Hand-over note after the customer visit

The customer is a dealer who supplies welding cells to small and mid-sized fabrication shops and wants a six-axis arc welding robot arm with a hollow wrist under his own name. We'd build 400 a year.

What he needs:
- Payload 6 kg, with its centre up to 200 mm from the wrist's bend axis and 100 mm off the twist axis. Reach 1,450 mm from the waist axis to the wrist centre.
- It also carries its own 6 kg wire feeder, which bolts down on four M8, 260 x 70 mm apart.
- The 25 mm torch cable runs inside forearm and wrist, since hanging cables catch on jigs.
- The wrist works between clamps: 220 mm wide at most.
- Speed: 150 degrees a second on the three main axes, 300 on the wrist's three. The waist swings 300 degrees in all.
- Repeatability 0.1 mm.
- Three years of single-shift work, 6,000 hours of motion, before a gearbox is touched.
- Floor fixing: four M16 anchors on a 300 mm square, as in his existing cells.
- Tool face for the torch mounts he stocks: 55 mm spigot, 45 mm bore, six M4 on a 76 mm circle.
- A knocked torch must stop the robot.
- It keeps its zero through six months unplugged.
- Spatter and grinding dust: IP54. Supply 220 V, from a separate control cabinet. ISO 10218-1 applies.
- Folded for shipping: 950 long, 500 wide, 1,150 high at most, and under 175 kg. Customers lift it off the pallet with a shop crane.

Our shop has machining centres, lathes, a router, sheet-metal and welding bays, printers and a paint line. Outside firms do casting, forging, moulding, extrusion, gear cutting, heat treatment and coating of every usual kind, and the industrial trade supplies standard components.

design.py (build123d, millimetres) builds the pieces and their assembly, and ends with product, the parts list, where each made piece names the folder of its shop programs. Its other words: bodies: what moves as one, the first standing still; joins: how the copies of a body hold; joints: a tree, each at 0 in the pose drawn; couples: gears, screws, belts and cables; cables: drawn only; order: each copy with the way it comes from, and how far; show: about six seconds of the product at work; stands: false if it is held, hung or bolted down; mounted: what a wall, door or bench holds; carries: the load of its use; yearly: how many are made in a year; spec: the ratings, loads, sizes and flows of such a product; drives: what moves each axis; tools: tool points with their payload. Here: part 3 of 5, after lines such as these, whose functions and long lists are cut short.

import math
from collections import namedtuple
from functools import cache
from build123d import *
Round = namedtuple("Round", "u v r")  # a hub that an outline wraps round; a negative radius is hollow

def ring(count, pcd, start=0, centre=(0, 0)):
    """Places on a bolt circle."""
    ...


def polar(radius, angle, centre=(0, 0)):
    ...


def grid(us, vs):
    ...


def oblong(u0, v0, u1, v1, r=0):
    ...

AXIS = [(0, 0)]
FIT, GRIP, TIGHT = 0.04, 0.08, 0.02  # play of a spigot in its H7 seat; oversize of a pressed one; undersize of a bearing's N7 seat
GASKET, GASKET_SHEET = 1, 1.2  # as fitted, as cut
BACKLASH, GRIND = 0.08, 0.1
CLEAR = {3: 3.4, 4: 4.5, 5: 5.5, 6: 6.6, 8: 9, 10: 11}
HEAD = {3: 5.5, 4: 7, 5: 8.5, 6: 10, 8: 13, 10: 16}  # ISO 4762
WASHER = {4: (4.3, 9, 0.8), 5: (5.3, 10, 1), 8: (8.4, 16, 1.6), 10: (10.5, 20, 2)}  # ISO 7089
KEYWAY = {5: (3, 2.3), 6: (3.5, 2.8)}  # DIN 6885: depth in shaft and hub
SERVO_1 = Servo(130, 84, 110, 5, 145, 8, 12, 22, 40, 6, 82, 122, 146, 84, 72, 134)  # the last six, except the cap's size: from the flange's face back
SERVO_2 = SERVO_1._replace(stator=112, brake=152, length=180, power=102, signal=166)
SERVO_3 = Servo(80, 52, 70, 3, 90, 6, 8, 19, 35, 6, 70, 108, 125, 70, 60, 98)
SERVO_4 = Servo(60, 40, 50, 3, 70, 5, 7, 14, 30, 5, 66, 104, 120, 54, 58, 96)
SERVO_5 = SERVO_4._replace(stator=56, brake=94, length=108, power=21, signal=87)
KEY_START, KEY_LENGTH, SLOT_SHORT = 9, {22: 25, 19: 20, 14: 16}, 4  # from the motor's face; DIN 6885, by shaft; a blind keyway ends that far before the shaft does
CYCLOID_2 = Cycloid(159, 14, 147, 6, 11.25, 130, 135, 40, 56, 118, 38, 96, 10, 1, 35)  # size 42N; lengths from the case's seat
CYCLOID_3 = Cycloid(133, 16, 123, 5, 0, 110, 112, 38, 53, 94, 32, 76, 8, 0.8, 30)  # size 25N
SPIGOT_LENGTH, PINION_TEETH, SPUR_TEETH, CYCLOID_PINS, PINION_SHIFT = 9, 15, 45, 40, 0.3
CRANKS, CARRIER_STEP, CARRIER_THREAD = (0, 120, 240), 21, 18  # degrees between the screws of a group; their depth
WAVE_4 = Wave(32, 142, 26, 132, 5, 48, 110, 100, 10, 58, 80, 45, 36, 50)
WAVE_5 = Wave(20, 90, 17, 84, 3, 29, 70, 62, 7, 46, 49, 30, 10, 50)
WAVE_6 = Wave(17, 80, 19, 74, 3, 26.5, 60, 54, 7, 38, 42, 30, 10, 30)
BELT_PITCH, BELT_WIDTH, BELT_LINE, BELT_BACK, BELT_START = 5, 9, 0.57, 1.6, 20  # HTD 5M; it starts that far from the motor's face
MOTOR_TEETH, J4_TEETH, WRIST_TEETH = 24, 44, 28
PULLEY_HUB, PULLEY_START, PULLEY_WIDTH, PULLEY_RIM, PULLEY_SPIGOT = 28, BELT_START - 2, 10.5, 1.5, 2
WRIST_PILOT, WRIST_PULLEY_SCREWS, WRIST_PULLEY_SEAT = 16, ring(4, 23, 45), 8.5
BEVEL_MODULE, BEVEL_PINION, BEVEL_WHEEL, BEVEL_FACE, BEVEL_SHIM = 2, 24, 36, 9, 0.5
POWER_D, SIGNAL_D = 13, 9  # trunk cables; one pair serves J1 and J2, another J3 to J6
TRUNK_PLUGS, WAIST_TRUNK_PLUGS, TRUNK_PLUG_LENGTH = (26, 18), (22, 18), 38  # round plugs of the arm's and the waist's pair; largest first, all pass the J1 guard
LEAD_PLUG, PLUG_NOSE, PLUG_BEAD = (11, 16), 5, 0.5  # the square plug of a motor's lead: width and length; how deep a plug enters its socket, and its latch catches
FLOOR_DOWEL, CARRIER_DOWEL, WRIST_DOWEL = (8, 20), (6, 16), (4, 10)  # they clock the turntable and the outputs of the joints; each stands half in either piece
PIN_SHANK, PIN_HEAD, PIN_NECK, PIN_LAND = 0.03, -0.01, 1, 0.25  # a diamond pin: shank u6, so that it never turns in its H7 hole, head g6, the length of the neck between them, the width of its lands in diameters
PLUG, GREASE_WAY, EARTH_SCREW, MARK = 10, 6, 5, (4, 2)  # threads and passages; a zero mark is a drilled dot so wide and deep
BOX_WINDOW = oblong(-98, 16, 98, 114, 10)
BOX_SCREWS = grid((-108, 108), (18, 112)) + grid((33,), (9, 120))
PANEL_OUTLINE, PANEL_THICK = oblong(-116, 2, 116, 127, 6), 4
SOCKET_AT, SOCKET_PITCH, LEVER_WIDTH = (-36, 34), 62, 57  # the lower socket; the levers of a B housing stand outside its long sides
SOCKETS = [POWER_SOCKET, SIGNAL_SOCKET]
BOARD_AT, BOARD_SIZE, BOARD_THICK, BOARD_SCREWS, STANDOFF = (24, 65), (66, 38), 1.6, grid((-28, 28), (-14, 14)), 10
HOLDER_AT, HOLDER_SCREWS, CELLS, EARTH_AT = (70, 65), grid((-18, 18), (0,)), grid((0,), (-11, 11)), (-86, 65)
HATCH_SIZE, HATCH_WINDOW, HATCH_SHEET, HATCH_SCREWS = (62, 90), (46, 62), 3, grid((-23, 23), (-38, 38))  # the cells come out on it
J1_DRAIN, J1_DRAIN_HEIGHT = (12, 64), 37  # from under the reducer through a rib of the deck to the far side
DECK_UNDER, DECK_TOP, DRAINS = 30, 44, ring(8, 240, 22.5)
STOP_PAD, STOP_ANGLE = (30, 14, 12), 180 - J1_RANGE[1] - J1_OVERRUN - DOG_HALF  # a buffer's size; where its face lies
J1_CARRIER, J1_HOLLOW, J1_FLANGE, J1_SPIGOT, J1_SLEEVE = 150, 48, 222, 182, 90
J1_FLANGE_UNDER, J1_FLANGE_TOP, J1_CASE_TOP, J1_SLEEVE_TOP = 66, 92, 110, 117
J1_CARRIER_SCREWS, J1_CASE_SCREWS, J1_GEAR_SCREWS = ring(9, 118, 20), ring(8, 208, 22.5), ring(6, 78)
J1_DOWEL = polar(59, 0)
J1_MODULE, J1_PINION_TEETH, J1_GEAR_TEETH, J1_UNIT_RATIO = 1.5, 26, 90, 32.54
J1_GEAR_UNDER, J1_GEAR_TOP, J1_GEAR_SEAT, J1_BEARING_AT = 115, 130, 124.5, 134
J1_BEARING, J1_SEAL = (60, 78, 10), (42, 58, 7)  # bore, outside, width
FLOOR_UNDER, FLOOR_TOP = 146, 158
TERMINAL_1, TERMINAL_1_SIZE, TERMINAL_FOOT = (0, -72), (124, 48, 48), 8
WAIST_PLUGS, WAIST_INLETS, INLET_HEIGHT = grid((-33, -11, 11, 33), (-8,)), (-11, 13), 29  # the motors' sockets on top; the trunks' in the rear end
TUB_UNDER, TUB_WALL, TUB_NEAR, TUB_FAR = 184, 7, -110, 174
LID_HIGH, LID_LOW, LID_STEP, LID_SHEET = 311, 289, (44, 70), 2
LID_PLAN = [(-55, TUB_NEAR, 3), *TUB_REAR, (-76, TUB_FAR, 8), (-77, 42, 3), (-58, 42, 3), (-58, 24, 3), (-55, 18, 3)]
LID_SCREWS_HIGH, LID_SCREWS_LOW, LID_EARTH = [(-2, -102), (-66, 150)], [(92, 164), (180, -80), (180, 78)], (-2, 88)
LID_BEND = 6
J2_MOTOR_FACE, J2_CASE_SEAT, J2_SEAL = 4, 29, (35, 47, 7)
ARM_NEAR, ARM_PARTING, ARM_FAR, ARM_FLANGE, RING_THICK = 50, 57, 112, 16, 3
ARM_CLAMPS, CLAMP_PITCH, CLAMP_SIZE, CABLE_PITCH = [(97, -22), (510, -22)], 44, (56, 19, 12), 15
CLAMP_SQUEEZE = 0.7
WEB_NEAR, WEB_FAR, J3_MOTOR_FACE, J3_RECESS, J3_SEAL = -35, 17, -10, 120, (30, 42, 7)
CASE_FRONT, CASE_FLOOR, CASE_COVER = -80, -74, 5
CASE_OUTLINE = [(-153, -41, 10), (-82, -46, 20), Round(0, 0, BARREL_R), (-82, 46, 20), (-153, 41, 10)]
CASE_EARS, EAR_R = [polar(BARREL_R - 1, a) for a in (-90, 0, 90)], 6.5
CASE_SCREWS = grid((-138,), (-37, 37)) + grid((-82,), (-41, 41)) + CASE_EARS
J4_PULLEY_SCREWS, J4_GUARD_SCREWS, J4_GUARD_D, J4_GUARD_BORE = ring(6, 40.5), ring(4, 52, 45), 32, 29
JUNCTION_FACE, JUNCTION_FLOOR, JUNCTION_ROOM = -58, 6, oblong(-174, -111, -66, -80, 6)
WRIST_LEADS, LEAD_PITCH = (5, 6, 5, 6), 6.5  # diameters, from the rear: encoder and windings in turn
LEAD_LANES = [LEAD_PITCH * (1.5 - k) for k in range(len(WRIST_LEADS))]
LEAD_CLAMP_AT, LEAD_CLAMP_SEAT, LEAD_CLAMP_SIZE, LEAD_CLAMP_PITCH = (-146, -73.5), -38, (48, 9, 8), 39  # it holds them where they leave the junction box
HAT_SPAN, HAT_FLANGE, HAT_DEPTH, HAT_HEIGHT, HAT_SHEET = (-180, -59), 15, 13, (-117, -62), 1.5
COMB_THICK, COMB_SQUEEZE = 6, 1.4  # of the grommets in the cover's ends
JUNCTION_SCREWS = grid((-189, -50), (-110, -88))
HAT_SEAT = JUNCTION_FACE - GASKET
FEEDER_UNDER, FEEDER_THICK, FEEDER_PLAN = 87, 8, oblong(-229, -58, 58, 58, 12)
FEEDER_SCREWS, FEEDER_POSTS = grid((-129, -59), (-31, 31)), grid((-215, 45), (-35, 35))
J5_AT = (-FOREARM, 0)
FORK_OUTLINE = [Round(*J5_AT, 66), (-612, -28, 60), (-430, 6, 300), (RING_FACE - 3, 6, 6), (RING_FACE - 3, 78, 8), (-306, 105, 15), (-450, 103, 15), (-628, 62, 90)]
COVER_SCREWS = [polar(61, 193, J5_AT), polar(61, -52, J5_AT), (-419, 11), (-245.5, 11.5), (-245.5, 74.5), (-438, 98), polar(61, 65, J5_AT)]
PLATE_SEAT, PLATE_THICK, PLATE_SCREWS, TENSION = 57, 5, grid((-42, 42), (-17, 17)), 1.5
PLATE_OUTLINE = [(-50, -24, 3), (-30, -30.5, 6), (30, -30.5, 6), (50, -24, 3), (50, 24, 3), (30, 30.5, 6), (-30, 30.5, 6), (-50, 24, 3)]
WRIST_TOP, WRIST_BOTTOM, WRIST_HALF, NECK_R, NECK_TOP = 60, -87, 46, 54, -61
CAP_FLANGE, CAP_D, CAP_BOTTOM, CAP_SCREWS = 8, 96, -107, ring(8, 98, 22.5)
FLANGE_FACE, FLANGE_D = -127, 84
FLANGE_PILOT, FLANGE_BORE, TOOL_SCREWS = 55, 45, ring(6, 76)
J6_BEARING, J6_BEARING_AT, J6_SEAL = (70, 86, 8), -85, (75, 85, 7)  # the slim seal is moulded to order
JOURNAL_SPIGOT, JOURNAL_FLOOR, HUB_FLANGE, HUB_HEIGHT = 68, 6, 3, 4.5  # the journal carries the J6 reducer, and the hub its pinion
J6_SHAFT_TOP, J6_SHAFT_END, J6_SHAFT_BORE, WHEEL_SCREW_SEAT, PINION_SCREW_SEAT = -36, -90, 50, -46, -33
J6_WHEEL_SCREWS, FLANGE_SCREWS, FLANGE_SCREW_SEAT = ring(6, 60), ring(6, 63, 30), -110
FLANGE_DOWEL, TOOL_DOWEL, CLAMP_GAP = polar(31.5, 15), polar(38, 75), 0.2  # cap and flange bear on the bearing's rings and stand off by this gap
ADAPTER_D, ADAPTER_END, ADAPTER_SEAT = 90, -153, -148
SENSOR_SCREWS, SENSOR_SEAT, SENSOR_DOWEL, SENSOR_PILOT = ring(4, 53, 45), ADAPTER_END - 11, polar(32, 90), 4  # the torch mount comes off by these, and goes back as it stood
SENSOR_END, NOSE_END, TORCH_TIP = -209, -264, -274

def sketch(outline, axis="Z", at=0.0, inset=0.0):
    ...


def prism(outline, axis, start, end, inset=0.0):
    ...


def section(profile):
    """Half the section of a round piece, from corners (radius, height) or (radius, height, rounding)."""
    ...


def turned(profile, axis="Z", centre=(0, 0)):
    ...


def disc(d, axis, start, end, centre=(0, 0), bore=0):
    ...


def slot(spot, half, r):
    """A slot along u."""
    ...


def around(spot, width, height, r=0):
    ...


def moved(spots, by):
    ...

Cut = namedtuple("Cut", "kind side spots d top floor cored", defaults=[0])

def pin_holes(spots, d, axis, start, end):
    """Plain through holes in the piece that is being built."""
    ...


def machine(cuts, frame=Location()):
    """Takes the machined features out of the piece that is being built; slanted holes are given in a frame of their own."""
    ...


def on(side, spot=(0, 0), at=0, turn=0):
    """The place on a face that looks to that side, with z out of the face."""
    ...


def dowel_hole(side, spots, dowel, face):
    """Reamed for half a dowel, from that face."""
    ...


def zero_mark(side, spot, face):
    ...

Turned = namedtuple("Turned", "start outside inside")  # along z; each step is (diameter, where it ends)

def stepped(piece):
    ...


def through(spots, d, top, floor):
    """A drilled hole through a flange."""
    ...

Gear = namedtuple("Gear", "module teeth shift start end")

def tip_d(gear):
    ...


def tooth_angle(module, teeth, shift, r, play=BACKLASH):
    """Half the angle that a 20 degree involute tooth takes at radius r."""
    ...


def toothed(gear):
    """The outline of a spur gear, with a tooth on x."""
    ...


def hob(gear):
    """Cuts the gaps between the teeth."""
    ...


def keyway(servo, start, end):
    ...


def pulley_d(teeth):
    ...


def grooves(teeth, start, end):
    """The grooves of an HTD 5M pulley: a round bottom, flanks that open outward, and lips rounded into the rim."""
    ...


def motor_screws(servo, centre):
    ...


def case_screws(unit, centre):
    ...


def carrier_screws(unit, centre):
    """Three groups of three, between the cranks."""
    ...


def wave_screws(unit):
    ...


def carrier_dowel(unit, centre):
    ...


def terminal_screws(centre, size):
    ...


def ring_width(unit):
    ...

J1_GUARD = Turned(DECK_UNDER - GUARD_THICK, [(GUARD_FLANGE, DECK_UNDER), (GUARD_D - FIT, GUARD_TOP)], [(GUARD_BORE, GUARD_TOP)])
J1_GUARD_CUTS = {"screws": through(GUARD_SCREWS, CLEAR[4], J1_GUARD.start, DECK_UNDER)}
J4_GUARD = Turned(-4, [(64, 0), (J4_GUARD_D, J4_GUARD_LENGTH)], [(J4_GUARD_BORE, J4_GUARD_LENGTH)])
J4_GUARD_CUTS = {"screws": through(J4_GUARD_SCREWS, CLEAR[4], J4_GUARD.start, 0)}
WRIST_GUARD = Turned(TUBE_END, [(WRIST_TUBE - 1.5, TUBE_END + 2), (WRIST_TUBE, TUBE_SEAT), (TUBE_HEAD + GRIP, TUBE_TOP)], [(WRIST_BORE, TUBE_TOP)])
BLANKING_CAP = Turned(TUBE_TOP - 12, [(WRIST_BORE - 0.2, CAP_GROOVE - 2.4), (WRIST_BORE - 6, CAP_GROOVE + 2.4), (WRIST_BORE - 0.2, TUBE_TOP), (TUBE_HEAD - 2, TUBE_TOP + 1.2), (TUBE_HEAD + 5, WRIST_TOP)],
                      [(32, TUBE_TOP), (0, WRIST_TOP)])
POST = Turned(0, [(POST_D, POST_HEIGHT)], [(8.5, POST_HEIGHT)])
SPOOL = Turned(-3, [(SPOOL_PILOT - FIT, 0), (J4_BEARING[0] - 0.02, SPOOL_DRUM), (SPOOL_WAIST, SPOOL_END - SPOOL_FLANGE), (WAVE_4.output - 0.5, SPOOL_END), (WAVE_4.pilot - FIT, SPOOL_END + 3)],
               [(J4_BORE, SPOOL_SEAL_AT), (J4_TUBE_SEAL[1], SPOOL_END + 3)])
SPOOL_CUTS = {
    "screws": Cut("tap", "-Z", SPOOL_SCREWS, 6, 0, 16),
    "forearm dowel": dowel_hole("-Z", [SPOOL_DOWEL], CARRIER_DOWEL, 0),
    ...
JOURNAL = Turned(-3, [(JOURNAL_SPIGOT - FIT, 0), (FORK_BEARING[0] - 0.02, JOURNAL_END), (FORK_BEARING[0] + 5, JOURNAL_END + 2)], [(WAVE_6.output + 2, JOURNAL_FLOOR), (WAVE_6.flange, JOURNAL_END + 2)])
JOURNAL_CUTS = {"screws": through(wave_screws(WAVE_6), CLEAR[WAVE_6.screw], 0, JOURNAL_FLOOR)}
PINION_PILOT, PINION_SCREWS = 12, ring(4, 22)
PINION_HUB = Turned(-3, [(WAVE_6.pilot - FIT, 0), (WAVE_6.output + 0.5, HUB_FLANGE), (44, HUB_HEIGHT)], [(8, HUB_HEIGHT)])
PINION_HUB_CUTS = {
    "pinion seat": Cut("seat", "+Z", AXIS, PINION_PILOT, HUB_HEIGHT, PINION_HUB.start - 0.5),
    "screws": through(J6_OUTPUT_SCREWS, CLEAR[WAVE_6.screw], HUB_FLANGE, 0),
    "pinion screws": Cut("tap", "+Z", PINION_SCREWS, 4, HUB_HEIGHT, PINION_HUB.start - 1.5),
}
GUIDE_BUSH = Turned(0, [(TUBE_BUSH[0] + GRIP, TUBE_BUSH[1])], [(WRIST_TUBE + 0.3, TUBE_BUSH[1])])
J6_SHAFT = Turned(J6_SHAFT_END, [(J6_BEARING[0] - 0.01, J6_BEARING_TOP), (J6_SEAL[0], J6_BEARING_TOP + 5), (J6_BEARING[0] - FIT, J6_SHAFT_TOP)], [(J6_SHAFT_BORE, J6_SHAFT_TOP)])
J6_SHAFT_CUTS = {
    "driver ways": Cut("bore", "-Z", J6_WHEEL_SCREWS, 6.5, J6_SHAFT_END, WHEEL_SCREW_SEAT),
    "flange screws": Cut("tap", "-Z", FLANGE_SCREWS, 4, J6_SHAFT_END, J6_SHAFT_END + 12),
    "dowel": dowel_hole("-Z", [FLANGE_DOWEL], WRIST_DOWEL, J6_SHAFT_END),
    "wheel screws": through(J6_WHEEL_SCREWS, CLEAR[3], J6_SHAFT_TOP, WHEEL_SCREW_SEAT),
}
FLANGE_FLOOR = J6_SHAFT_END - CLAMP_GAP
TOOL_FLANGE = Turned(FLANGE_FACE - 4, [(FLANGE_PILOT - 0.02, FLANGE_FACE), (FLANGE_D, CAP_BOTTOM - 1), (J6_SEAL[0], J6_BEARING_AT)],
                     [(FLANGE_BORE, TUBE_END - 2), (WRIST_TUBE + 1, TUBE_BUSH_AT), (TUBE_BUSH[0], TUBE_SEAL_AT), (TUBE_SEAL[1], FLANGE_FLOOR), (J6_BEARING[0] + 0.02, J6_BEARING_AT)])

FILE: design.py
FLANGE_CUTS = {
    "screw seats": Cut("bore", "-Z", FLANGE_SCREWS, 7.5, FLANGE_FACE, FLANGE_SCREW_SEAT),
    "screws": through(FLANGE_SCREWS, CLEAR[4], FLANGE_SCREW_SEAT, J6_SHAFT_END),
    "tool screws": Cut("tap", "-Z", TOOL_SCREWS, 4, FLANGE_FACE, FLANGE_FACE + 10.5),
    "tool dowel": dowel_hole("-Z", [TOOL_DOWEL], WRIST_DOWEL, FLANGE_FACE),
    "shaft dowel": dowel_hole("+Z", [FLANGE_DOWEL], WRIST_DOWEL, FLANGE_FLOOR),
}
FLANGE_MARK, CAP_MARK = zero_mark("-Y", (0, CAP_BOTTOM - 6), -FLANGE_D / 2), zero_mark("-Y", (0, CAP_BOTTOM + 9), -CAP_D / 2)
CAP_SEAT = WRIST_BOTTOM - CAP_FLANGE
WRIST_CAP = Turned(CAP_BOTTOM, [(CAP_D, CAP_SEAT), (2 * NECK_R, WRIST_BOTTOM - CLAMP_GAP), (J6_BEARING[1] - FIT, J6_BEARING_AT)], [(J6_SEAL[1], CAP_BOTTOM + J6_SEAL[2]), (80, J6_BEARING_AT)])
CAP_CUTS = {"notches": Cut("bore", "-Z", CAP_SCREWS, 9, CAP_BOTTOM, CAP_SEAT), "screws": through(CAP_SCREWS, CLEAR[4], CAP_SEAT, WRIST_BOTTOM)}
ADAPTER = Turned(ADAPTER_END, [(ADAPTER_D, FLANGE_FACE)], [(FLANGE_BORE, FLANGE_FACE - 5), (FLANGE_PILOT + 0.02, FLANGE_FACE)])
ADAPTER_CUTS = {"screw seats": Cut("bore", "-Z", TOOL_SCREWS, 7.5, ADAPTER_END, ADAPTER_SEAT), "screws": through(TOOL_SCREWS, CLEAR[4], ADAPTER_SEAT, FLANGE_FACE),
                "sensor screws": Cut("tap", "-Z", SENSOR_SCREWS, 4, ADAPTER_END, ADAPTER_END + 11), "sensor dowel": dowel_hole("-Z", [SENSOR_DOWEL], WRIST_DOWEL, ADAPTER_END),
                "dowel": dowel_hole("+Z", [TOOL_DOWEL], WRIST_DOWEL, FLANGE_FACE)}


def lathe_piece(piece, cuts=None):
    with BuildPart() as part:
        revolve(stepped(piece), Axis.Z)
        machine(cuts or {})
    return part.part


def make_j1_guard():
    return lathe_piece(J1_GUARD, J1_GUARD_CUTS)


def make_j4_guard():
    return lathe_piece(J4_GUARD, J4_GUARD_CUTS)


def make_wrist_guard():
    return lathe_piece(WRIST_GUARD)


def make_blanking_cap():
    """Shuts the wrist's bore; an O-ring holds it, and it is prised out by its rim when the torch cable is fitted."""
    return lathe_piece(BLANKING_CAP)


def make_feeder_post():
    """Stands the wire feeder off its plate."""
    return lathe_piece(POST)


def make_j4_spool():
    """Joins the forearm to its reducer; the wrist motors' leads coil round its waist."""
    return lathe_piece(SPOOL, SPOOL_CUTS)


def make_wrist_journal():
    """Seats the J6 reducer and runs in the fork's bearing and seal; its collar keeps that bearing in."""
    return lathe_piece(JOURNAL, JOURNAL_CUTS)


def make_pinion_hub():
    """Joins the bevel pinion to the output of the J6 reducer."""
    return lathe_piece(PINION_HUB, PINION_HUB_CUTS)


def make_guide_bush():
    """Centres the free end of the wrist's guard tube under its seal."""
    return lathe_piece(GUIDE_BUSH)


def make_j6_shaft():
    return lathe_piece(J6_SHAFT, J6_SHAFT_CUTS)


def make_tool_flange():
    return lathe_piece(TOOL_FLANGE, FLANGE_CUTS | {"J6 mark": FLANGE_MARK})


def make_wrist_cap():
    return lathe_piece(WRIST_CAP, CAP_CUTS | {"J6 mark": CAP_MARK})


def make_torch_adapter():
    return lathe_piece(ADAPTER, ADAPTER_CUTS)

# ---- Gears and pulleys

CENTRE_TEETH = Gear(J1_MODULE, J1_GEAR_TEETH, 0, J1_GEAR_UNDER, J1_GEAR_TOP)
CENTRE_GEAR = Turned(J1_GEAR_UNDER, [(tip_d(CENTRE_TEETH), J1_GEAR_TOP), (J1_BEARING[0] + 4, J1_BEARING_AT), (J1_BEARING[0] + 0.01, J1_BEARING_AT + J1_BEARING[2])],
                     [(J1_SLEEVE, J1_SLEEVE_TOP), (50, J1_BEARING_AT + J1_BEARING[2])])
CENTRE_CUTS = {"screw seats": Cut("bore", "+Z", J1_GEAR_SCREWS, 9.5, J1_GEAR_TOP, J1_GEAR_SEAT), "screws": through(J1_GEAR_SCREWS, CLEAR[5], J1_GEAR_SEAT, J1_SLEEVE_TOP)}
J1_TEETH = Gear(J1_MODULE, J1_PINION_TEETH, 0, FLOOR_TOP - J1_GEAR_TOP - 1, FLOOR_TOP - J1_GEAR_UNDER + 1)
J1_PINION = Turned(8, [(34, J1_TEETH.start), (tip_d(J1_TEETH), J1_TEETH.end)], [(SERVO_1.shaft, J1_TEETH.end)])
J1_SET_SCREW = Cut("tap", "+Y", [(0, 17)], 5, J1_PINION.outside[0][0] / 2, SERVO_1.shaft / 2 - 2)
MOTOR_PULLEY = Turned(6, [(PULLEY_HUB, PULLEY_START), (pulley_d(MOTOR_TEETH) + 5, PULLEY_START + PULLEY_RIM), (pulley_d(MOTOR_TEETH), SERVO_4.shaft_length + 0.5)], [(SERVO_4.shaft, SERVO_4.shaft_length + 0.5)])
PULLEY_SET_SCREW = Cut("tap", "+Y", [(0, 12)], 4, PULLEY_HUB / 2, SERVO_4.shaft / 2 - 2)


def input_pinion(servo, unit, gap):
    """A sleeve for the motor's shaft and a neck through the reducer to the teeth; gap lies between motor face and case seat."""
    teeth = Gear(unit.module, PINION_TEETH, PINION_SHIFT, gap + unit.length - 11, gap + unit.length - 1)
    neck = math.floor(tip_d(teeth) - 4.5 * unit.module - 0.4)
    return Turned(servo.pilot_length + 1.5, [(unit.sleeve, servo.shaft_length + 4), (neck, teeth.start), (tip_d(teeth), teeth.end)], [(servo.shaft, servo.shaft_length), (CLEAR[5], teeth.end)]), teeth


J2_PINION, J2_TEETH = input_pinion(SERVO_2, CYCLOID_2, J2_CASE_SEAT - J2_MOTOR_FACE)
J3_PINION, J3_TEETH = input_pinion(SERVO_3, CYCLOID_3, WEB_FAR - J3_MOTOR_FACE)
PULLEY_TOP = PULLEY_WIDTH + PULLEY_RIM


def pulley_steps(teeth):
    return [(pulley_d(teeth), PULLEY_WIDTH), (pulley_d(teeth) + 5, PULLEY_TOP)]


J4_PULLEY = Turned(-PULLEY_SPIGOT, pulley_steps(J4_TEETH), [(WAVE_4.hub, 0), (WAVE_4.bore - 1.5, PULLEY_TOP)])
WRIST_PULLEY = Turned(-PULLEY_SPIGOT - PULLEY_RIM, [(WRIST_PILOT - FIT, 0), *pulley_steps(WRIST_TEETH)], [(WAVE_5.bore, PULLEY_TOP)])
J4_PULLEY_CUTS = {"screws": through(J4_PULLEY_SCREWS, CLEAR[3], PULLEY_TOP, 0)}
WRIST_PULLEY_CUTS = {"screw seats": Cut("bore", "+Z", WRIST_PULLEY_SCREWS, 6.5, PULLEY_TOP, WRIST_PULLEY_SEAT), "screws": through(WRIST_PULLEY_SCREWS, CLEAR[3], WRIST_PULLEY_SEAT, 0)}


def make_centre_gear():
    with BuildPart() as gear:
        revolve(stepped(CENTRE_GEAR), Axis.Z)
        hob(CENTRE_TEETH)
        machine(CENTRE_CUTS)
    return gear.part


def make_j1_pinion():
    with BuildPart() as pinion:
        revolve(stepped(J1_PINION), Axis.Z)
        hob(J1_TEETH)
        keyway(SERVO_1, J1_PINION.start, J1_TEETH.end)
        machine({"set screw": J1_SET_SCREW})
    return pinion.part


def long_pinion(blank, teeth, servo):
    with BuildPart() as pinion:
        revolve(stepped(blank), Axis.Z)
        hob(teeth)
        keyway(servo, blank.start, servo.shaft_length - SLOT_SHORT)
    return pinion.part


def make_j2_pinion():
    return long_pinion(J2_PINION, J2_TEETH, SERVO_2)


def make_j3_pinion():
    return long_pinion(J3_PINION, J3_TEETH, SERVO_3)


def make_motor_pulley():
    with BuildPart() as pulley:
        revolve(stepped(MOTOR_PULLEY), Axis.Z)
        grooves(MOTOR_TEETH, PULLEY_START + PULLEY_RIM, SERVO_4.shaft_length + 1)
        keyway(SERVO_4, MOTOR_PULLEY.start, SERVO_4.shaft_length + 1)
        machine({"set screw": PULLEY_SET_SCREW})
    return pulley.part


def make_j4_pulley():
    with BuildPart() as pulley:
        revolve(stepped(J4_PULLEY), Axis.Z)
        grooves(J4_TEETH, J4_PULLEY.start, PULLEY_WIDTH)
        machine(J4_PULLEY_CUTS)
    return pulley.part


def make_wrist_pulley():
    with BuildPart() as pulley:
        revolve(stepped(WRIST_PULLEY), Axis.Z)
        grooves(WRIST_TEETH, 0, PULLEY_WIDTH)
        machine(WRIST_PULLEY_CUTS)
    return pulley.part


# ---- Plates and sheet. holes: (places, diameter); windows: outlines; taps: (places, thread)

Flat = namedtuple("Flat", "outline thickness holes windows taps", defaults=[(), (), ()])


def socket_holes(socket):
    return grid(*((-pitch / 2, pitch / 2) for pitch in socket.screws))


def eared(outline, ears, radius, blend=4):
    """An outline whose hub on the origin has an ear round each of these places."""
    k, hub = next((k, p) for k, p in enumerate(outline) if isinstance(p, Round))
    bends = [hub]
    for ear in ears:
        reach, out, near = math.hypot(*ear), hub.r + blend + 0.1, radius + blend + 0.1
        angle, spread = math.degrees(math.atan2(ear[1], ear[0])), math.degrees(math.acos((reach**2 + out**2 - near**2) / (2 * reach * out)))
        bends += [Round(*polar(out, angle - spread), -blend), Round(*ear, radius), Round(*polar(out, angle + spread), -blend), hub]
    return outline[:k] + bends + outline[k + 1:]


SOCKET_HOLES, COVER_OUTLINE = [spot for socket in SOCKETS for spot in moved(socket_holes(socket), socket.at)], eared(CASE_OUTLINE, CASE_EARS, EAR_R)
PANEL = Flat(PANEL_OUTLINE, PANEL_THICK, [(BOX_SCREWS, CLEAR[5])], [around(socket.at, *socket.cutout, 2) for socket in SOCKETS] + [around(HOLDER_AT, *HATCH_WINDOW, 3)],
             [(SOCKET_HOLES + moved(HATCH_SCREWS, HOLDER_AT), 4)])
HATCH = Flat(around((0, 0), *HATCH_SIZE, 5), HATCH_SHEET, [(HATCH_SCREWS, CLEAR[4])])
HATCH_GASKET = HATCH._replace(thickness=GASKET_SHEET, windows=[around((0, 0), *HATCH_WINDOW, 3)])
PANEL_GASKET = Flat(PANEL_OUTLINE, GASKET_SHEET, [(BOX_SCREWS, CLEAR[5])], [BOX_WINDOW])
BELT_COVER = Flat(COVER_OUTLINE, CASE_COVER, [(CASE_SCREWS, CLEAR[4]), (AXIS, J4_GUARD_D + 0.3)], [], [(J4_GUARD_SCREWS, 4)])
BELT_GASKET = Flat(COVER_OUTLINE, GASKET_SHEET, [(CASE_SCREWS, CLEAR[4])], [[(-145, -30, 10), (-64, -33, 5), Round(0, 0, 70), (-64, 33, 5), (-145, 30, 10)]])
FEEDER_PLATE = Flat(FEEDER_PLAN, FEEDER_THICK, [(FEEDER_SCREWS, CLEAR[8])], [], [(FEEDER_POSTS, 8)])
MOTOR_PLATE = Flat(PLATE_OUTLINE, PLATE_THICK, [(AXIS, SERVO_5.pilot + 0.2)], [slot(spot, TENSION, CLEAR[4] / 2) for spot in PLATE_SCREWS], [(motor_screws(SERVO_5, (0, 0)), 5)])
GASKET_WINDOW = [Round(*J5_AT, 56), (-612, -16, 12), (-430, 17, 20), (-253, 17, 8), (-253, 72, 8), (-307, 97, 15), (-426, 95, 3), (-430, 91, 3), (-456, 91, 15), (-628, 46, 40)]
FOREARM_GASKET = Flat(FORK_OUTLINE, GASKET_SHEET, [(COVER_SCREWS, CLEAR[4])], [GASKET_WINDOW])
STOP_BUFFER = Flat(around((0, 0), *STOP_PAD[:2], 1), STOP_PAD[2])
PULLEY_FLANGE = Flat([Round(0, 0, WRIST_PULLEY.outside[-1][0] / 2)], PULLEY_RIM, [(WRIST_PULLEY_SCREWS, CLEAR[3]), (AXIS, WRIST_PILOT + 0.3)])
JUNCTION_GASKET = Flat(oblong(HAT_SPAN[0] - HAT_FLANGE, HAT_HEIGHT[0], HAT_SPAN[1] + HAT_FLANGE, HAT_HEIGHT[1], 1), GASKET_SHEET, [(JUNCTION_SCREWS, CLEAR[4])],
                       [oblong(JUNCTION_ROOM[0][0], HAT_HEIGHT[0] + COMB_THICK, JUNCTION_ROOM[1][0], HAT_HEIGHT[1] - COMB_THICK, 2)])
LEAD_STEPS = [(lane + side * LEAD_PITCH / 2, d - CLAMP_SQUEEZE, 0) for lane, d in sorted(zip(LEAD_LANES, WRIST_LEADS)) for side in (-1, 1)]
LEAD_CLAMP = Flat([(-LEAD_CLAMP_SIZE[0] / 2, 0, 0), (LEAD_STEPS[0][0], 0, 0), *LEAD_STEPS, (LEAD_STEPS[-1][0], 0, 0), (LEAD_CLAMP_SIZE[0] / 2, 0, 0),
                   (LEAD_CLAMP_SIZE[0] / 2, LEAD_CLAMP_SIZE[1], 1), (-LEAD_CLAMP_SIZE[0] / 2, LEAD_CLAMP_SIZE[1], 1)], LEAD_CLAMP_SIZE[2])
LEAD_CLAMP_HOLES = Cut("drill", "+Y", grid((-LEAD_CLAMP_PITCH / 2, LEAD_CLAMP_PITCH / 2), (LEAD_CLAMP_SIZE[2] / 2,)), CLEAR[4], LEAD_CLAMP_SIZE[1], -1)
TRUNKS = [(-CABLE_PITCH / 2, POWER_D), (CABLE_PITCH / 2, SIGNAL_D)]  # place in a clamp, diameter
CLAMP_OUTLINE = [(-CLAMP_SIZE[0] / 2, 0, 0), *(corner for u, d in TRUNKS for corner in ((u - d / 2, 0, 0), (u - d / 2, d - CLAMP_SQUEEZE, d / 2 - 0.1), (u + d / 2, d - CLAMP_SQUEEZE, d / 2 - 0.1), (u + d / 2, 0, 0))),
                 (CLAMP_SIZE[0] / 2, 0, 0), (CLAMP_SIZE[0] / 2, CLAMP_SIZE[1], 1), (-CLAMP_SIZE[0] / 2, CLAMP_SIZE[1], 1)]
CLAMP = Flat(CLAMP_OUTLINE, CLAMP_SIZE[2])
CLAMP_HOLES = Cut("drill", "+Y", grid((-CLAMP_PITCH / 2, CLAMP_PITCH / 2), (CLAMP_SIZE[2] / 2,)), CLEAR[5], CLAMP_SIZE[1], -1)
BOARD = Flat(around((0, 0), *BOARD_SIZE, 2), BOARD_THICK, [(BOARD_SCREWS, 3.2)])
SHIM = Flat(around((0, 0), 34, 34, 15), BEVEL_SHIM, [(AXIS, PINION_PILOT + 0.3), (PINION_SCREWS, CLEAR[4])])


def pressure_ring(unit):
    """Spreads the load of a carrier's screws over the arm's aluminium"""
    width = ring_width(unit)
    return Flat([Round(0, 0, (unit.out_pcd + width) / 2)], RING_THICK, [(carrier_screws(unit, (0, 0)), CLEAR[unit.out_screw]), (AXIS, unit.out_pcd - width)])


def flat_piece(flat):
    with BuildPart() as plate:
        extrude(sketch(flat.outline), flat.thickness, dir=(0, 0, 1))
        for window in flat.windows:
            extrude(sketch(window), flat.thickness, dir=(0, 0, 1), mode=Mode.SUBTRACT)
        for spots, d in (*flat.holes, *flat.taps):
            pin_holes(spots, d, "Z", 0, flat.thickness)
    return plate.part


def make_connector_panel():
    """Board and earth stand on welded studs, so that no hole passes its gaskets."""
    return flat_piece(PANEL)


def make_panel_gasket():
    return flat_piece(PANEL_GASKET)


def make_belt_cover():
    return flat_piece(BELT_COVER)


def make_belt_gasket():
    return flat_piece(BELT_GASKET)


def make_feeder_plate():
    return flat_piece(FEEDER_PLATE)


def make_motor_plate():
    return flat_piece(MOTOR_PLATE)


def make_forearm_gasket():
    return flat_piece(FOREARM_GASKET)


def make_stop_buffer():
    return flat_piece(STOP_BUFFER)


def make_j2_pressure_ring():
    return flat_piece(pressure_ring(CYCLOID_2))


def make_j3_pressure_ring():
    return flat_piece(pressure_ring(CYCLOID_3))


def make_bevel_shim():
    """Sets the backlash of the bevel pair; the fitter picks it from sheets 0.3 to 0.7 thick."""
    return flat_piece(SHIM)


def make_battery_board():
    """Feeds the encoders' counters from either cell through its fuse, and bridges a change of cells."""
    return flat_piece(BOARD)


def make_harness_clamp():
    with BuildPart() as clamp:
        add(flat_piece(CLAMP))
        machine({"screws": CLAMP_HOLES})
    return clamp.part


def make_lead_clamp():
    """Takes the pull of the coil round J4 off the terminal's plugs."""
    with BuildPart() as clamp:
        add(flat_piece(LEAD_CLAMP))
        machine({"screws": LEAD_CLAMP_HOLES})
    return clamp.part


def make_pulley_flange():
    """The inner flange of a wrist pulley; it keeps the belt off the reducer's screws."""
    return flat_piece(PULLEY_FLANGE)


def make_battery_hatch():
    """The cells' holder stands on two welded studs."""
    return flat_piece(HATCH)


def make_hatch_gasket():
    return flat_piece(HATCH_GASKET)


def make_junction_gasket():
    return flat_piece(JUNCTION_GASKET)


LID_SLOPE = math.atan2(LID_HIGH - LID_LOW, LID_STEP[1] - LID_STEP[0])


def make_lid():
    """A guard without a gasket: the motor and the terminal under it are sealed themselves."""
    lag, outer = LID_SHEET * math.tan(LID_SLOPE / 2), LID_BEND + LID_SHEET
    side = [(-95, LID_HIGH, 0), (LID_STEP[0], LID_HIGH, LID_BEND), (LID_STEP[1], LID_LOW, outer), (240, LID_LOW, 0),
            (240, LID_LOW + LID_SHEET, 0), (LID_STEP[1] + lag, LID_LOW + LID_SHEET, LID_BEND), (LID_STEP[0] + lag, LID_HIGH + LID_SHEET, outer), (-95, LID_HIGH + LID_SHEET, 0)]
    with BuildPart() as lid:
        extrude(sketch(side, "Y", TUB_NEAR - 5), 300, dir=(0, 1, 0))
        extrude(sketch(LID_PLAN, "Z", LID_LOW - 1), 30, dir=(0, 0, 1), mode=Mode.INTERSECT)
        pin_holes([*LID_SCREWS_HIGH, *LID_SCREWS_LOW, LID_EARTH], CLEAR[4], "Z", LID_LOW, LID_HIGH + LID_SHEET)
    return lid.part


def make_junction_cover():
    """A hat section; the leads of J3 and J4 leave through grommets in its ends."""
    (left, right), t = HAT_SPAN, HAT_SHEET
    foot, top = HAT_SEAT, HAT_SEAT - HAT_DEPTH
    hat = [(left - HAT_FLANGE, foot - t, 0), (left, foot - t, t), (left, top, 2 * t), (right, top, 2 * t), (right, foot - t, t), (right + HAT_FLANGE, foot - t, 0),
           (right + HAT_FLANGE, foot, 0), (right - t, foot, 2 * t), (right - t, top + t, t), (left + t, top + t, t), (left + t, foot, 2 * t), (left - HAT_FLANGE, foot, 0)]
    with BuildPart() as cover:
        extrude(sketch(hat, "Z", HAT_HEIGHT[0]), HAT_HEIGHT[1] - HAT_HEIGHT[0], dir=(0, 0, 1))
        pin_holes(JUNCTION_SCREWS, CLEAR[4], "Y", foot - t, foot)
    return cover.part


# ---- Bought parts


def hexagon(across_flats, start, end):
    return prism([(*spot, 0) for spot in ring(6, across_flats / math.cos(math.pi / 6))], "Z", start, end)


@cache
def make_screw(standard, d, length):
    """ISO 4762 cap screw, ISO 7380 button head, ISO 4017 hexagon bolt, ISO 4026 set screw, or ISO 10642 countersunk screw from the top of its head."""
    shank, socket = [(0, -length), (0.38 * d, -length), (d / 2, 0.12 * d - length), (d / 2, 0)], round(0.78 * d * 2) / 2
    head = {"ISO4762": [(HEAD[d] / 2, 0), (HEAD[d] / 2, 0.9 * d), (HEAD[d] / 2 - 0.09 * d, d), (0, d)],
            "ISO7380": [(0.95 * d, 0), (0.95 * d, 0.1 * d), (0.8 * d, 0.32 * d), (0.4 * d, 0.55 * d), (0, 0.55 * d)]}.get(standard, [(0, 0)])
    if standard == "ISO10642":
        shank[-1:] = [(d / 2, -0.62 * d), (1.12 * d, 0)]
    with BuildPart() as screw:
        revolve(section(shank + head), Axis.Z)
        if standard == "ISO4017":
            add(hexagon(HEAD[d], 0, 0.64 * d))
        else:
            add(hexagon(socket if standard == "ISO4762" else socket * 0.65, head[-1][1] - 0.45 * d, head[-1][1]), mode=Mode.SUBTRACT)
    return screw.part


def make_washer(d):
    bore, outside, thick = WASHER[d]
    return disc(outside, "Z", 0, thick, bore=bore)


def make_nut(d, across_flats, height):
    with BuildPart() as nut:
        add(hexagon(across_flats, 0, height))
        pin_holes(AXIS, d, "Z", 0, height)
    return nut.part


def make_dowel(d, length):
    return turned([(0, 0), (0.4 * d, 0), (d / 2, 0.1 * d), (d / 2, length - 0.1 * d), (0.4 * d, length), (0, length)])


def make_diamond_pin(d, length):
    """The shank is pressed in so that the head gives way along x, the line to the spigot or round pin, and bears on two lands across it."""
    shank, head, land, low, high = (d + PIN_SHANK) / 2, (d + PIN_HEAD) / 2, PIN_LAND * d / 2, (length - PIN_NECK) / 2, (length + PIN_NECK) / 2
    relief = [(0.35 * d, 0, 0), (land, head, 0), (-land, head, 0), (-0.35 * d, 0, 0), (-land, -head, 0), (land, -head, 0)]
    with BuildPart() as pin:
        revolve(section([(0, high), (head, high), (head, length - 0.15 * d), (0.35 * d, length), (0, length)]), Axis.Z)
        extrude(sketch(relief), length, dir=(0, 0, 1), mode=Mode.INTERSECT)
        revolve(section([(0, 0), (0.4 * d, 0), (shank, 0.1 * d), (shank, low), (0.3 * d, low), (0.3 * d, high), (0, high)]), Axis.Z)
    return pin.part


def make_buffer(buffer):
    """Polyurethane on a steel plate with a stud."""
    return turned([(0, -buffer.stud), (buffer.thread / 2, -buffer.stud), (buffer.thread / 2, 0), (buffer.d / 2, 0), (buffer.d / 2, buffer.height, 3), (0, buffer.height)])


BLIND_THREAD, STUD_LENGTH, STUD_FLANGE = 6, 10, 0.8


def make_standoff():
    return turned([(0, 0), (3.25, 0), (3.25, STUD_FLANGE), (2.5, STUD_FLANGE), (2.5, STANDOFF), (1.5, STANDOFF), (1.5, STANDOFF - BLIND_THREAD), (0, STANDOFF - BLIND_THREAD)])


def make_stud():
    return turned([(0, 0), (2.75, 0), (2.75, STUD_FLANGE), (2, STUD_FLANGE), (2, STUD_LENGTH), (0, STUD_LENGTH)])


def make_o_ring(spigot):
    return Solid.make_torus((spigot - 1) / 2, 1)


def make_cord_ring(bore, cord):
    return Solid.make_torus((bore + cord) / 2, cord / 2)


def make_seal(size, oversize=0.3):
    """Radial shaft seal, its closed side on z = 0; the lip presses on the shaft, and the jacket is larger than its seat. A reducer's own comes fitted."""
    r, outer, width = size[0] / 2, (size[1] + oversize) / 2, size[2]
    return turned([(r + 0.6, 0), (outer, 0), (outer, width), (outer - 1.5, width), (outer - 1.5, 1.8), (r + 2, 1.8), (r + 2.4, width - 1), (r + 0.8, width - 1), (r - 0.2, width - 2), (r - 0.2, width - 2.6), (r + 0.6, width - 3.5)])


def bearing_ring(size, inner):
    """The row of balls or rollers is one torus on the inner ring"""
    bore, outside, width = size
    middle, height = (bore + outside) / 4, (outside - bore) / 2
    with BuildPart() as race:
        add(disc(2 * middle - 0.36 * height, "Z", 0, width, bore=bore) if inner else disc(outside, "Z", 0, width, bore=2 * middle + 0.4 * height))
        with Locations((0, 0, width / 2)):
            Torus(middle, 0.3 * height + (0 if inner else 0.03), mode=Mode.ADD if inner else Mode.SUBTRACT)
    return race.part


def make_gland(thread, cable):
    """Cable gland; its thread points to -z."""
    with BuildPart() as gland:
        add([disc(thread, "Z", -8, 7), hexagon(thread + 4, 0, 4), hexagon(thread + 4, 7, 15)])
        revolve(section([(0, 15), (thread / 2 + 1.5, 15), (thread / 2 + 1.5, 22, 4), (0, 22)]), Axis.Z)
        pin_holes(AXIS, cable, "Z", -8, 22)
    return gland.part


# A servo's flange is z = 0, its shaft points to +z and its leads leave toward +x.
OUTLET, LARGE_FRAME = 12, 100


def frame_body(servo, start, end):
    """The square frame, with a channel at each corner for the mounting screws."""
    with BuildPart() as body:
        extrude(sketch(around((0, 0), servo.frame, servo.frame), "Z", -end), end - start, dir=(0, 0, 1))
        add(disc(2 * servo.corner, "Z", -end, -start), mode=Mode.INTERSECT)
        channel = [Round(servo.pcd / 2, 0, HEAD[servo.screw] / 2 + 1), Round(servo.corner + 9, 0, HEAD[servo.screw] / 2 + 5)]
        add([Rot(0, 0, angle) * prism(channel, "Z", -end, -max(start, servo.flange)) for angle in range(45, 360, 90)], mode=Mode.SUBTRACT)
    return body.part


def outlet(servo, at, start):
    """Terminal box or plug."""
    size = 28 if servo.frame > LARGE_FRAME else 16
    return prism(around((0, -at), size, min(size, 18), 3), "X", start, servo.frame / 2 + OUTLET)


@cache
def servo_stator(servo):
    half = servo.frame / 2
    with BuildPart() as stator:
        add([frame_body(servo, 0, servo.stator), disc(servo.pilot - FIT, "Z", 0, servo.pilot_length), outlet(servo, servo.power, half - 1)])
        if servo.frame > LARGE_FRAME:  # cooling ribs
            for angle, x in grid((0, 90, 180, 270), (-27, -21, 21, 27, 33, -33)):
                add(Rot(0, 0, angle) * prism(around((x, half), 2.5, 5), "Z", -servo.stator + 20, -servo.flange - 14), mode=Mode.SUBTRACT)
            pin_holes([(0, -servo.power)], 16, "X", half + 2, half + OUTLET)
        pin_holes(motor_screws(servo, (0, 0)), CLEAR[servo.screw], "Z", -servo.flange, 0)
        pin_holes(AXIS, servo.shaft + 0.1, "Z", -servo.stator, servo.pilot_length)
        pin_holes(AXIS, half + 1, "Z", 8 - servo.stator, -servo.flange - 6)
    return stator.part


@cache
def servo_brake(servo):
    half = servo.frame / 2
    with BuildPart() as brake:
        if servo.frame > LARGE_FRAME:  # round and finned
            revolve(section([(0, -servo.stator), (half, -servo.stator), (half, -servo.brake, 4), (0, -servo.brake)]), Axis.Z)
            fins = [quarter + step for quarter in (0, 90, 180, 270) for step in range(-24, 25, 8)]
            add([Rot(0, 0, angle) * prism(around((half, 0), 12, 4.5), "Z", -servo.brake, -servo.stator - 6) for angle in fins], mode=Mode.SUBTRACT)
        else:
            add([frame_body(servo, servo.stator, servo.brake), outlet(servo, servo.signal, half - 1)])
        pin_holes(AXIS, servo.shaft + 0.1, "Z", -servo.brake, -servo.stator)
        pin_holes(AXIS, 0.6 * servo.frame + 1, "Z", -servo.stator - 20.3, -servo.stator - 13.7)
    return brake.part


@cache
def servo_encoder(servo):
    with BuildPart() as cap:
        revolve(section([(0, -servo.brake), (servo.cap / 2, -servo.brake), (servo.cap / 2 - 0.5, -servo.length, 3), (0, -servo.length)]), Axis.Z)
        if servo.frame > LARGE_FRAME:
            add(prism(around((0, -servo.signal), 22, 22, 3), "X", 30, servo.cap / 2 + 2))
            pin_holes([(0, -servo.signal)], 12, "X", servo.cap / 2 - 7, servo.cap / 2 + 2)
        pin_holes(AXIS, 42, "Z", 3 - servo.length, -servo.brake)
    return cap.part


def key_outline(servo):
    return [Round(0, z, servo.key / 2) for z in (KEY_START + servo.key / 2, KEY_START + KEY_LENGTH[servo.shaft] - servo.key / 2)]


def make_key(servo):
    floor = servo.shaft / 2 - KEYWAY[servo.key][0]
    return prism(key_outline(servo), "X", floor, floor + servo.key)


@cache
def servo_rotor(servo):
    """Shaft with magnet drum, brake disc and code disc."""
    with BuildPart() as rotor:
        add([disc(servo.shaft - 0.01, "Z", -servo.brake - 4, servo.shaft_length), disc(servo.frame / 2, "Z", 8.1 - servo.stator, -servo.flange - 6.1)])
        add([disc(0.6 * servo.frame, "Z", -servo.stator - 20, -servo.stator - 14), disc(36, "Z", -servo.brake - 6, -servo.brake - 4)])
        add(make_key(servo), mode=Mode.SUBTRACT)
        pin_holes(AXIS, 5, "Z", servo.shaft_length - 14, servo.shaft_length)
    return rotor.part


def make_tie_screw(d):
    """The head of a screw that holds a motor together; its shank is left off"""
    with BuildPart() as head:
        revolve(section([(0, 0), (d / 2, 0), (d / 2, 3, 1.5), (0, 3)]), Axis.Z)
        add(hexagon(d * 0.4, 1, 3), mode=Mode.SUBTRACT)
    return head.part


# A reducer's case is seated on z = 0.
SEAL_WIDTH, O_RING_AT = 8, 4.5


def o_ring_groove(spigot, at):
    add(disc(spigot + 1, "Z", at - 1.4, at + 1.4, bore=spigot - 3), mode=Mode.SUBTRACT)


def cycloid_seal(unit):
    return (unit.carrier, unit.carrier + 12, SEAL_WIDTH)


def crank_places(unit):
    return [Rot(0, 0, angle) * Pos(unit.module * (PINION_TEETH + SPUR_TEETH) / 2, 0, 0) for angle in CRANKS]


def cycloid_case(unit):
    """The pin wheel, with the races of the two main bearings and a thrust ring behind the cranks."""
    with BuildPart() as case:
        outside = [(unit.spigot - FIT, 0), (unit.flange, unit.flange_length), (unit.nose, unit.nose_end)]
        inside = [(unit.module * (PINION_TEETH + SPUR_TEETH), 1.5 - SPIGOT_LENGTH), (unit.carrier - 10, 2), (unit.carrier - 2, unit.nose_end - 16), (unit.carrier - 10, unit.nose_end - SEAL_WIDTH), (cycloid_seal(unit)[1], unit.nose_end)]
        revolve(stepped(Turned(-SPIGOT_LENGTH, outside, inside)), Axis.Z)
        o_ring_groove(unit.spigot, -O_RING_AT)
        pin_holes(case_screws(unit, (0, 0)), CLEAR[unit.screw], "Z", 0, unit.flange_length)
        pin_holes(ring(8, unit.carrier - 30), 12, "Z", -SPIGOT_LENGTH, 1.5 - SPIGOT_LENGTH)  # the grease passes here
    return case.part


def spur_teeth(unit):
    return Gear(unit.module, SPUR_TEETH, -PINION_SHIFT, unit.length - 9, unit.length - 2)


def cycloid_carrier(unit):
    """The output, in one with the two cycloid discs inside it"""
    with BuildPart() as carrier:
        outside = [(unit.carrier - 10.1, 2.05), (unit.carrier - 2.1, unit.nose_end - 16.05), (unit.carrier - 10.1, unit.nose_end - SEAL_WIDTH + 1), (unit.carrier - FIT, unit.length)]
        revolve(stepped(Turned(2 - SPIGOT_LENGTH, outside, [(unit.bore, unit.length)])), Axis.Z)
        cranks = [tuple(place.position)[:2] for place in crank_places(unit)]
        pin_holes(cranks, 12 * unit.module + 0.1, "Z", -SPIGOT_LENGTH, unit.length)
        pin_holes(cranks, 17 * unit.module + 0.1, "Z", 3.9, 22.1)
        pin_holes(cranks, tip_d(spur_teeth(unit)) + 2, "Z", unit.length - 10, unit.length)
        pin_holes(carrier_screws(unit, (0, 0)), unit.out_screw, "Z", unit.length - CARRIER_THREAD, unit.length)
        pin_holes([carrier_dowel(unit, (0, 0))], CARRIER_DOWEL[0] + 0.02, "Z", unit.length - CARRIER_DOWEL[1] / 2 - 1, unit.length)
    return carrier.part


@cache
def cycloid_crank(unit):
    """A crankshaft with its spur gear."""
    with BuildPart() as crank:
        extrude(toothed(spur_teeth(unit)), 7, dir=(0, 0, 1))
        add([disc(12 * unit.module, "Z", 2 - SPIGOT_LENGTH, unit.length - 0.5), disc(17 * unit.module, "Z", 4, 22)])
    return crank.part


J1_LIP, J1_LIP_AT = (J1_CARRIER, J1_CARRIER + 16, SEAL_WIDTH), DECK_TOP + 8


def make_j1_case():
    with BuildPart() as case:
        inside = [(J1_LIP[1], J1_LIP_AT + SEAL_WIDTH + 1), (138, 70), (152, 98), (138, J1_CASE_TOP)]
        revolve(stepped(Turned(J1_LIP_AT, [(J1_SPIGOT, J1_FLANGE_UNDER), (J1_FLANGE, J1_FLANGE_TOP), (J1_SPIGOT - FIT, J1_CASE_TOP)], inside)), Axis.Z)
        o_ring_groove(J1_SPIGOT, J1_FLANGE_TOP + O_RING_AT)
        pin_holes(J1_CASE_SCREWS, CLEAR[8], "Z", J1_FLANGE_UNDER, J1_FLANGE_TOP)
    return case.part


def make_j1_carrier():
    with BuildPart() as carrier:
        outside = [(J1_CARRIER - FIT, J1_LIP_AT + SEAL_WIDTH), (137.9, 70.05), (151.9, 97.95), (137.9, J1_CASE_TOP - 3)]
        revolve(stepped(Turned(DECK_TOP, outside, [(J1_HOLLOW, 80), (70.1, 92), (60.1, J1_CASE_TOP - 3)])), Axis.Z)
        pin_holes(J1_CARRIER_SCREWS, 10, "Z", DECK_TOP, DECK_TOP + 19)
        pin_holes([J1_DOWEL], CARRIER_DOWEL[0] + 0.02, "Z", DECK_TOP, DECK_TOP + CARRIER_DOWEL[1] / 2 + 1)
        pin_holes([J1_DRAIN], GREASE_WAY, "Z", DECK_TOP, J1_CASE_TOP)
    return carrier.part


def make_j1_sleeve():
    """The hollow input of the J1 reducer."""
    with BuildPart() as sleeve:
        revolve(stepped(Turned(80.1, [(70, 91.9), (60, J1_CASE_TOP - 2.5), (J1_SLEEVE - FIT, J1_SLEEVE_TOP)], [(50, J1_SLEEVE_TOP)])), Axis.Z)
        pin_holes(J1_GEAR_SCREWS, 5, "Z", J1_CASE_TOP - 3, J1_SLEEVE_TOP)
    return sleeve.part


ROLLERS, BRIM, HUB_THREAD = (5, 9), 3, 9  # where the crossed rollers lie between flange and output; the flexspline's brim; depth of the input's threads


@cache
def wave_case(unit):
    """The flexspline's brim with the outer rings of the output and input bearings; its thin toothed sleeve is left off"""
    (low, high), top = ROLLERS, unit.flange_length
    with BuildPart() as case:
        inside = [(unit.output + 0.1, low), (unit.output + 4.1, high), (unit.output + 0.1, top - BRIM), (unit.hub + 0.06, top)]
        revolve(stepped(Turned(0, [(unit.flange - FIT, top)], inside)), Axis.Z)
        pin_holes(wave_screws(unit), CLEAR[unit.screw], "Z", 0, top)
    return case.part


def wave_output(unit, holes, dowels=()):
    """The circular spline and the inner ring of the output bearing."""
    (low, high), face, top = ROLLERS, unit.flange_length - unit.length, unit.flange_length - BRIM - 0.1
    with BuildPart() as output:
        outside = [(unit.output - FIT, low + 0.05), (unit.output + 4, high - 0.05), (unit.output - FIT, top)]
        revolve(stepped(Turned(face, outside, [(unit.pilot, face + 4), (unit.cam + 0.1, top)])), Axis.Z)
        pin_holes(holes, unit.screw, "Z", face, face + unit.thread)
        if dowels:
            pin_holes(dowels, WRIST_DOWEL[0] + 0.02, "Z", face, face + WRIST_DOWEL[1] / 2 + 1)
    return output.part


def wave_generator(unit, top, holes, pilot=0):
    """The cam and its shaft, which ends at top; the pulley is centred on it, or in it by pilot."""
    inside = [(unit.bore, top - PULLEY_SPIGOT - 0.5), (pilot, top)] if pilot else [(unit.bore, top)]
    with BuildPart() as generator:
        revolve(stepped(Turned(unit.flange_length - unit.length + 4.1, [(unit.cam, unit.flange_length - BRIM - 0.1), (unit.hub - FIT, top)], inside)), Axis.Z)
        pin_holes(holes, 3, "Z", top - HUB_THREAD, top)
    return generator.part


def make_belt(teeth, motor):
    """Round the pulley at the origin and the motor's; its teeth are left off"""
    with BuildPart() as belt:
        run = [Round(0, 0, pulley_d(teeth) / 2), Round(*motor, pulley_d(MOTOR_TEETH) / 2)]
        extrude(sketch(run, inset=-BELT_BACK), BELT_WIDTH, dir=(0, 0, 1))
        extrude(sketch(run), BELT_WIDTH, dir=(0, 0, 1), mode=Mode.SUBTRACT)
    return belt.part

def bevel_gear(teeth, mate, back, bore, phase):
    """A straight bevel gear with its apex at the origin and its back toward -z; the lapped flanks have less play than these flat ones"""
    cone, reach = math.atan2(teeth, mate), BEVEL_MODULE * math.hypot(teeth, mate) / 2
    virtual, toe = teeth / math.cos(cone), 1 - BEVEL_FACE / reach
    pitch_r = BEVEL_MODULE * virtual / 2

    def at(height, size, side=0):
        """A point of the tooth's section, so high above the pitch cone."""
        angle = side * math.radians(tooth_angle(BEVEL_MODULE, virtual, 0, pitch_r + height, 2 * BACKLASH))
        up, across = (pitch_r + height) * math.cos(angle) - pitch_r, (pitch_r + height) * math.sin(angle)
        return Vector(reach * math.sin(cone) + up * math.cos(cone), across, up * math.sin(cone) - reach * math.cos(cone)) * size

    heights = [BEVEL_MODULE * h for h in (-1.45, -0.6, 0, 0.5, 1)]
    tooth = Solid.make_loft([Wire.make_polygon([at(h, size, -1) for h in heights] + [at(h, size, 1) for h in heights[::-1]]) for size in (0.998, toe + 0.002)], ruled=True)
    heel, nose, hub = at(-1.25 * BEVEL_MODULE, 1), at(-1.25 * BEVEL_MODULE, toe), at(-1.9 * BEVEL_MODULE, toe)
    with BuildPart() as gear:
        revolve(section([(bore / 2, back), (heel.X, back), (heel.X, heel.Z), (nose.X, nose.Z), (hub.X, hub.Z), (bore / 2, hub.Z)]), Axis.Z)
        add([Rot(0, 0, (k + phase) * 360 / teeth) * tooth for k in range(teeth)])
    return gear.part


def make_bevel_wheel():
    with BuildPart() as wheel:
        add([bevel_gear(BEVEL_WHEEL, BEVEL_PINION, J6_SHAFT_TOP, J6_SHAFT_BORE, 0), disc(74, "Z", J6_SHAFT_TOP - 3, J6_SHAFT_TOP + 6, bore=60)])
        pin_holes(AXIS, J6_BEARING[0], "Z", J6_SHAFT_TOP - 3, J6_SHAFT_TOP)
        pin_holes(J6_WHEEL_SCREWS, 3, "Z", J6_SHAFT_TOP, J6_SHAFT_TOP + 7.5)
    return wheel.part


J6_OUTPUT_FACE = WAVE_6.length - WAVE_6.flange_length - WRIST_HALF - JOURNAL_FLOOR
PINION_BACK = J6_OUTPUT_FACE + HUB_HEIGHT + BEVEL_SHIM


def make_bevel_pinion():
    """Solid, so that it shuts the greased wrist off from the reducer's bore and the belt."""
    with BuildPart() as pinion:
        add([bevel_gear(BEVEL_PINION, BEVEL_WHEEL, PINION_BACK, 0, 0.5), disc(PINION_PILOT - FIT, "Z", PINION_BACK - 3, PINION_BACK + 1)])
        pin_holes(PINION_SCREWS, CLEAR[4], "Z", PINION_BACK, PINION_SCREW_SEAT)
        pin_holes(PINION_SCREWS, 7.5, "Z", PINION_SCREW_SEAT, -20)
    return pinion.part


def make_sensor():
    """The collision sensor's housing, with a seam, the screw that locks its spring's setting, and spanner flats on its lock ring."""
    with BuildPart() as sensor:
        outside = [(68, -194), (64, -190), (68, -182), (66.5, -181), (68, -172), (80, ADAPTER_END), (FLANGE_BORE - FIT, ADAPTER_END + SENSOR_PILOT)]
        revolve(stepped(Turned(SENSOR_END, outside, [(40, ADAPTER_END + SENSOR_PILOT)])), Axis.Z)
        pin_holes(SENSOR_SCREWS, HEAD[4] + 0.5, "Z", SENSOR_END, SENSOR_SEAT)
        pin_holes(SENSOR_SCREWS, CLEAR[4], "Z", SENSOR_SEAT, ADAPTER_END)
        pin_holes([SENSOR_DOWEL], WRIST_DOWEL[0] + 0.02, "Z", ADAPTER_END - WRIST_DOWEL[1] / 2 - 1, ADAPTER_END)
        add([Rot(0, 0, angle) * prism(around((0, -35), 50, 8), "Z", SENSOR_END, SENSOR_END + 11) for angle in range(0, 360, 60)], mode=Mode.SUBTRACT)
        add(on("-Y", (0, -177), -33) * make_tie_screw(5))
    return sensor.part


BOOT, BOOT_LENGTH = Pos(20, 0, SENSOR_END - 6) * Rot(0, 108, 0), 46


def make_torch_nose():
    """The sprung holder of the torch neck, with the boot of the sensor's lead."""
    with BuildPart() as nose:
        cone = [(6, NOSE_END), (10.5, NOSE_END, 2), (10.5, -238), (18, -232), (22, -220), (33, SENSOR_END - 4), (33, SENSOR_END), (20, SENSOR_END), (20, -170), (6, -170)]
        revolve(section(cone), Axis.Z)
        pin_holes(SENSOR_SCREWS, HEAD[4] + 0.5, "Z", NOSE_END, SENSOR_END)
        add(BOOT * turned([(0, 0), (5.5, 0), (5.5, 30), (3.5, BOOT_LENGTH), (0, BOOT_LENGTH)]))
    return nose.part


def make_torch_tip():
    return turned([(3, TORCH_TIP), (7, TORCH_TIP, 1), (7, NOSE_END), (6, NOSE_END), (6, NOSE_END + 15), (3, NOSE_END + 15)])


def make_inline_plug():
    return turned([(0, 0), (3.5, 0), (5, 5), (5, 14), (6, 14), (6, 20), (4, 28), (0, 28)])


def make_socket(size):
    """Bulkhead housing with its insert and two locking levers."""
    length, width = size.cutout
    with BuildPart() as socket:
        extrude(sketch(around((0, 0), *size.flange, 4)), 5)
        extrude(sketch(around((0, 0), length + 11, size.flange[1], 4)), 28)
        extrude(sketch(around((0, 0), length - 4, width - 1, 2)), -14)
        extrude(sketch(around((0, 0), length + 1, width, 3), "Z", 16), 12, mode=Mode.SUBTRACT)
        add([disc(d, "Z", 16, 25, spot) for spots, d in size.pins for spot in spots])
        peg, grip, half = (length / 2 - 14, 14), (length / 2 + 18.5, 30), LEVER_WIDTH / 2
        cheek = [Round(*peg, 6), Round(*grip, 4.5), Round(peg[0] + 2, 37, 4)]
        lever = [prism(cheek, "Y", side * (half - 4), side * (half - 1)) + disc(6, "Y", side * width / 2, side * half, peg) for side in (-1, 1)] + [disc(8, "Y", 2 - half, half - 2, grip)]
        add([Rot(0, 0, angle) * part for angle in (0, 180) for part in lever])
        pin_holes(socket_holes(size), CLEAR[4], "Z", 0, 5)
    return socket.part


def make_socket_gasket(size):
    return flat_piece(Flat(around((0, 0), *size.flange, 4), GASKET_SHEET, [(socket_holes(size), CLEAR[4])], [around((0, 0), *size.cutout, 2)]))


COLLAR = 4  # how far a terminal's sockets stand out


def make_waist_terminal():
    """Takes the waist's trunks by a round plug of 10 poles each, and has a socket for each lead of J1 and J2."""
    length, width, height = TERMINAL_1_SIZE
    with BuildPart() as block:
        extrude(sketch(around((0, 0), length, width, 3)), TERMINAL_FOOT)
        extrude(sketch(around((0, 0), length - 2 * (12 + COLLAR), width, 2)), height - COLLAR)
        pin_holes(terminal_screws((0, 0), TERMINAL_1_SIZE), CLEAR[4], "Z", 0, TERMINAL_FOOT)
        add([prism(around(spot, 19, 19, 2), "Z", height - COLLAR, height) for spot in WAIST_PLUGS])
        add([disc(d, "X", length / 2 - 12 - COLLAR - 1, length / 2 - 12, (y, INLET_HEIGHT)) for y, d in zip(WAIST_INLETS, WAIST_TRUNK_PLUGS)])
    return block.part


@cache
def plug_nose(width):
    """One corner is cut back, so that it enters one way only; the bead of its latch catches in the socket."""
    first, *others = around((0, 0), width, width, 0.5)
    return prism([(*first[:2], width / 3), *others], "Z", -PLUG_NOSE, 0) + disc(2 * PLUG_BEAD, "X", -width / 4, width / 4, (width / 2, 1.5 - PLUG_NOSE))
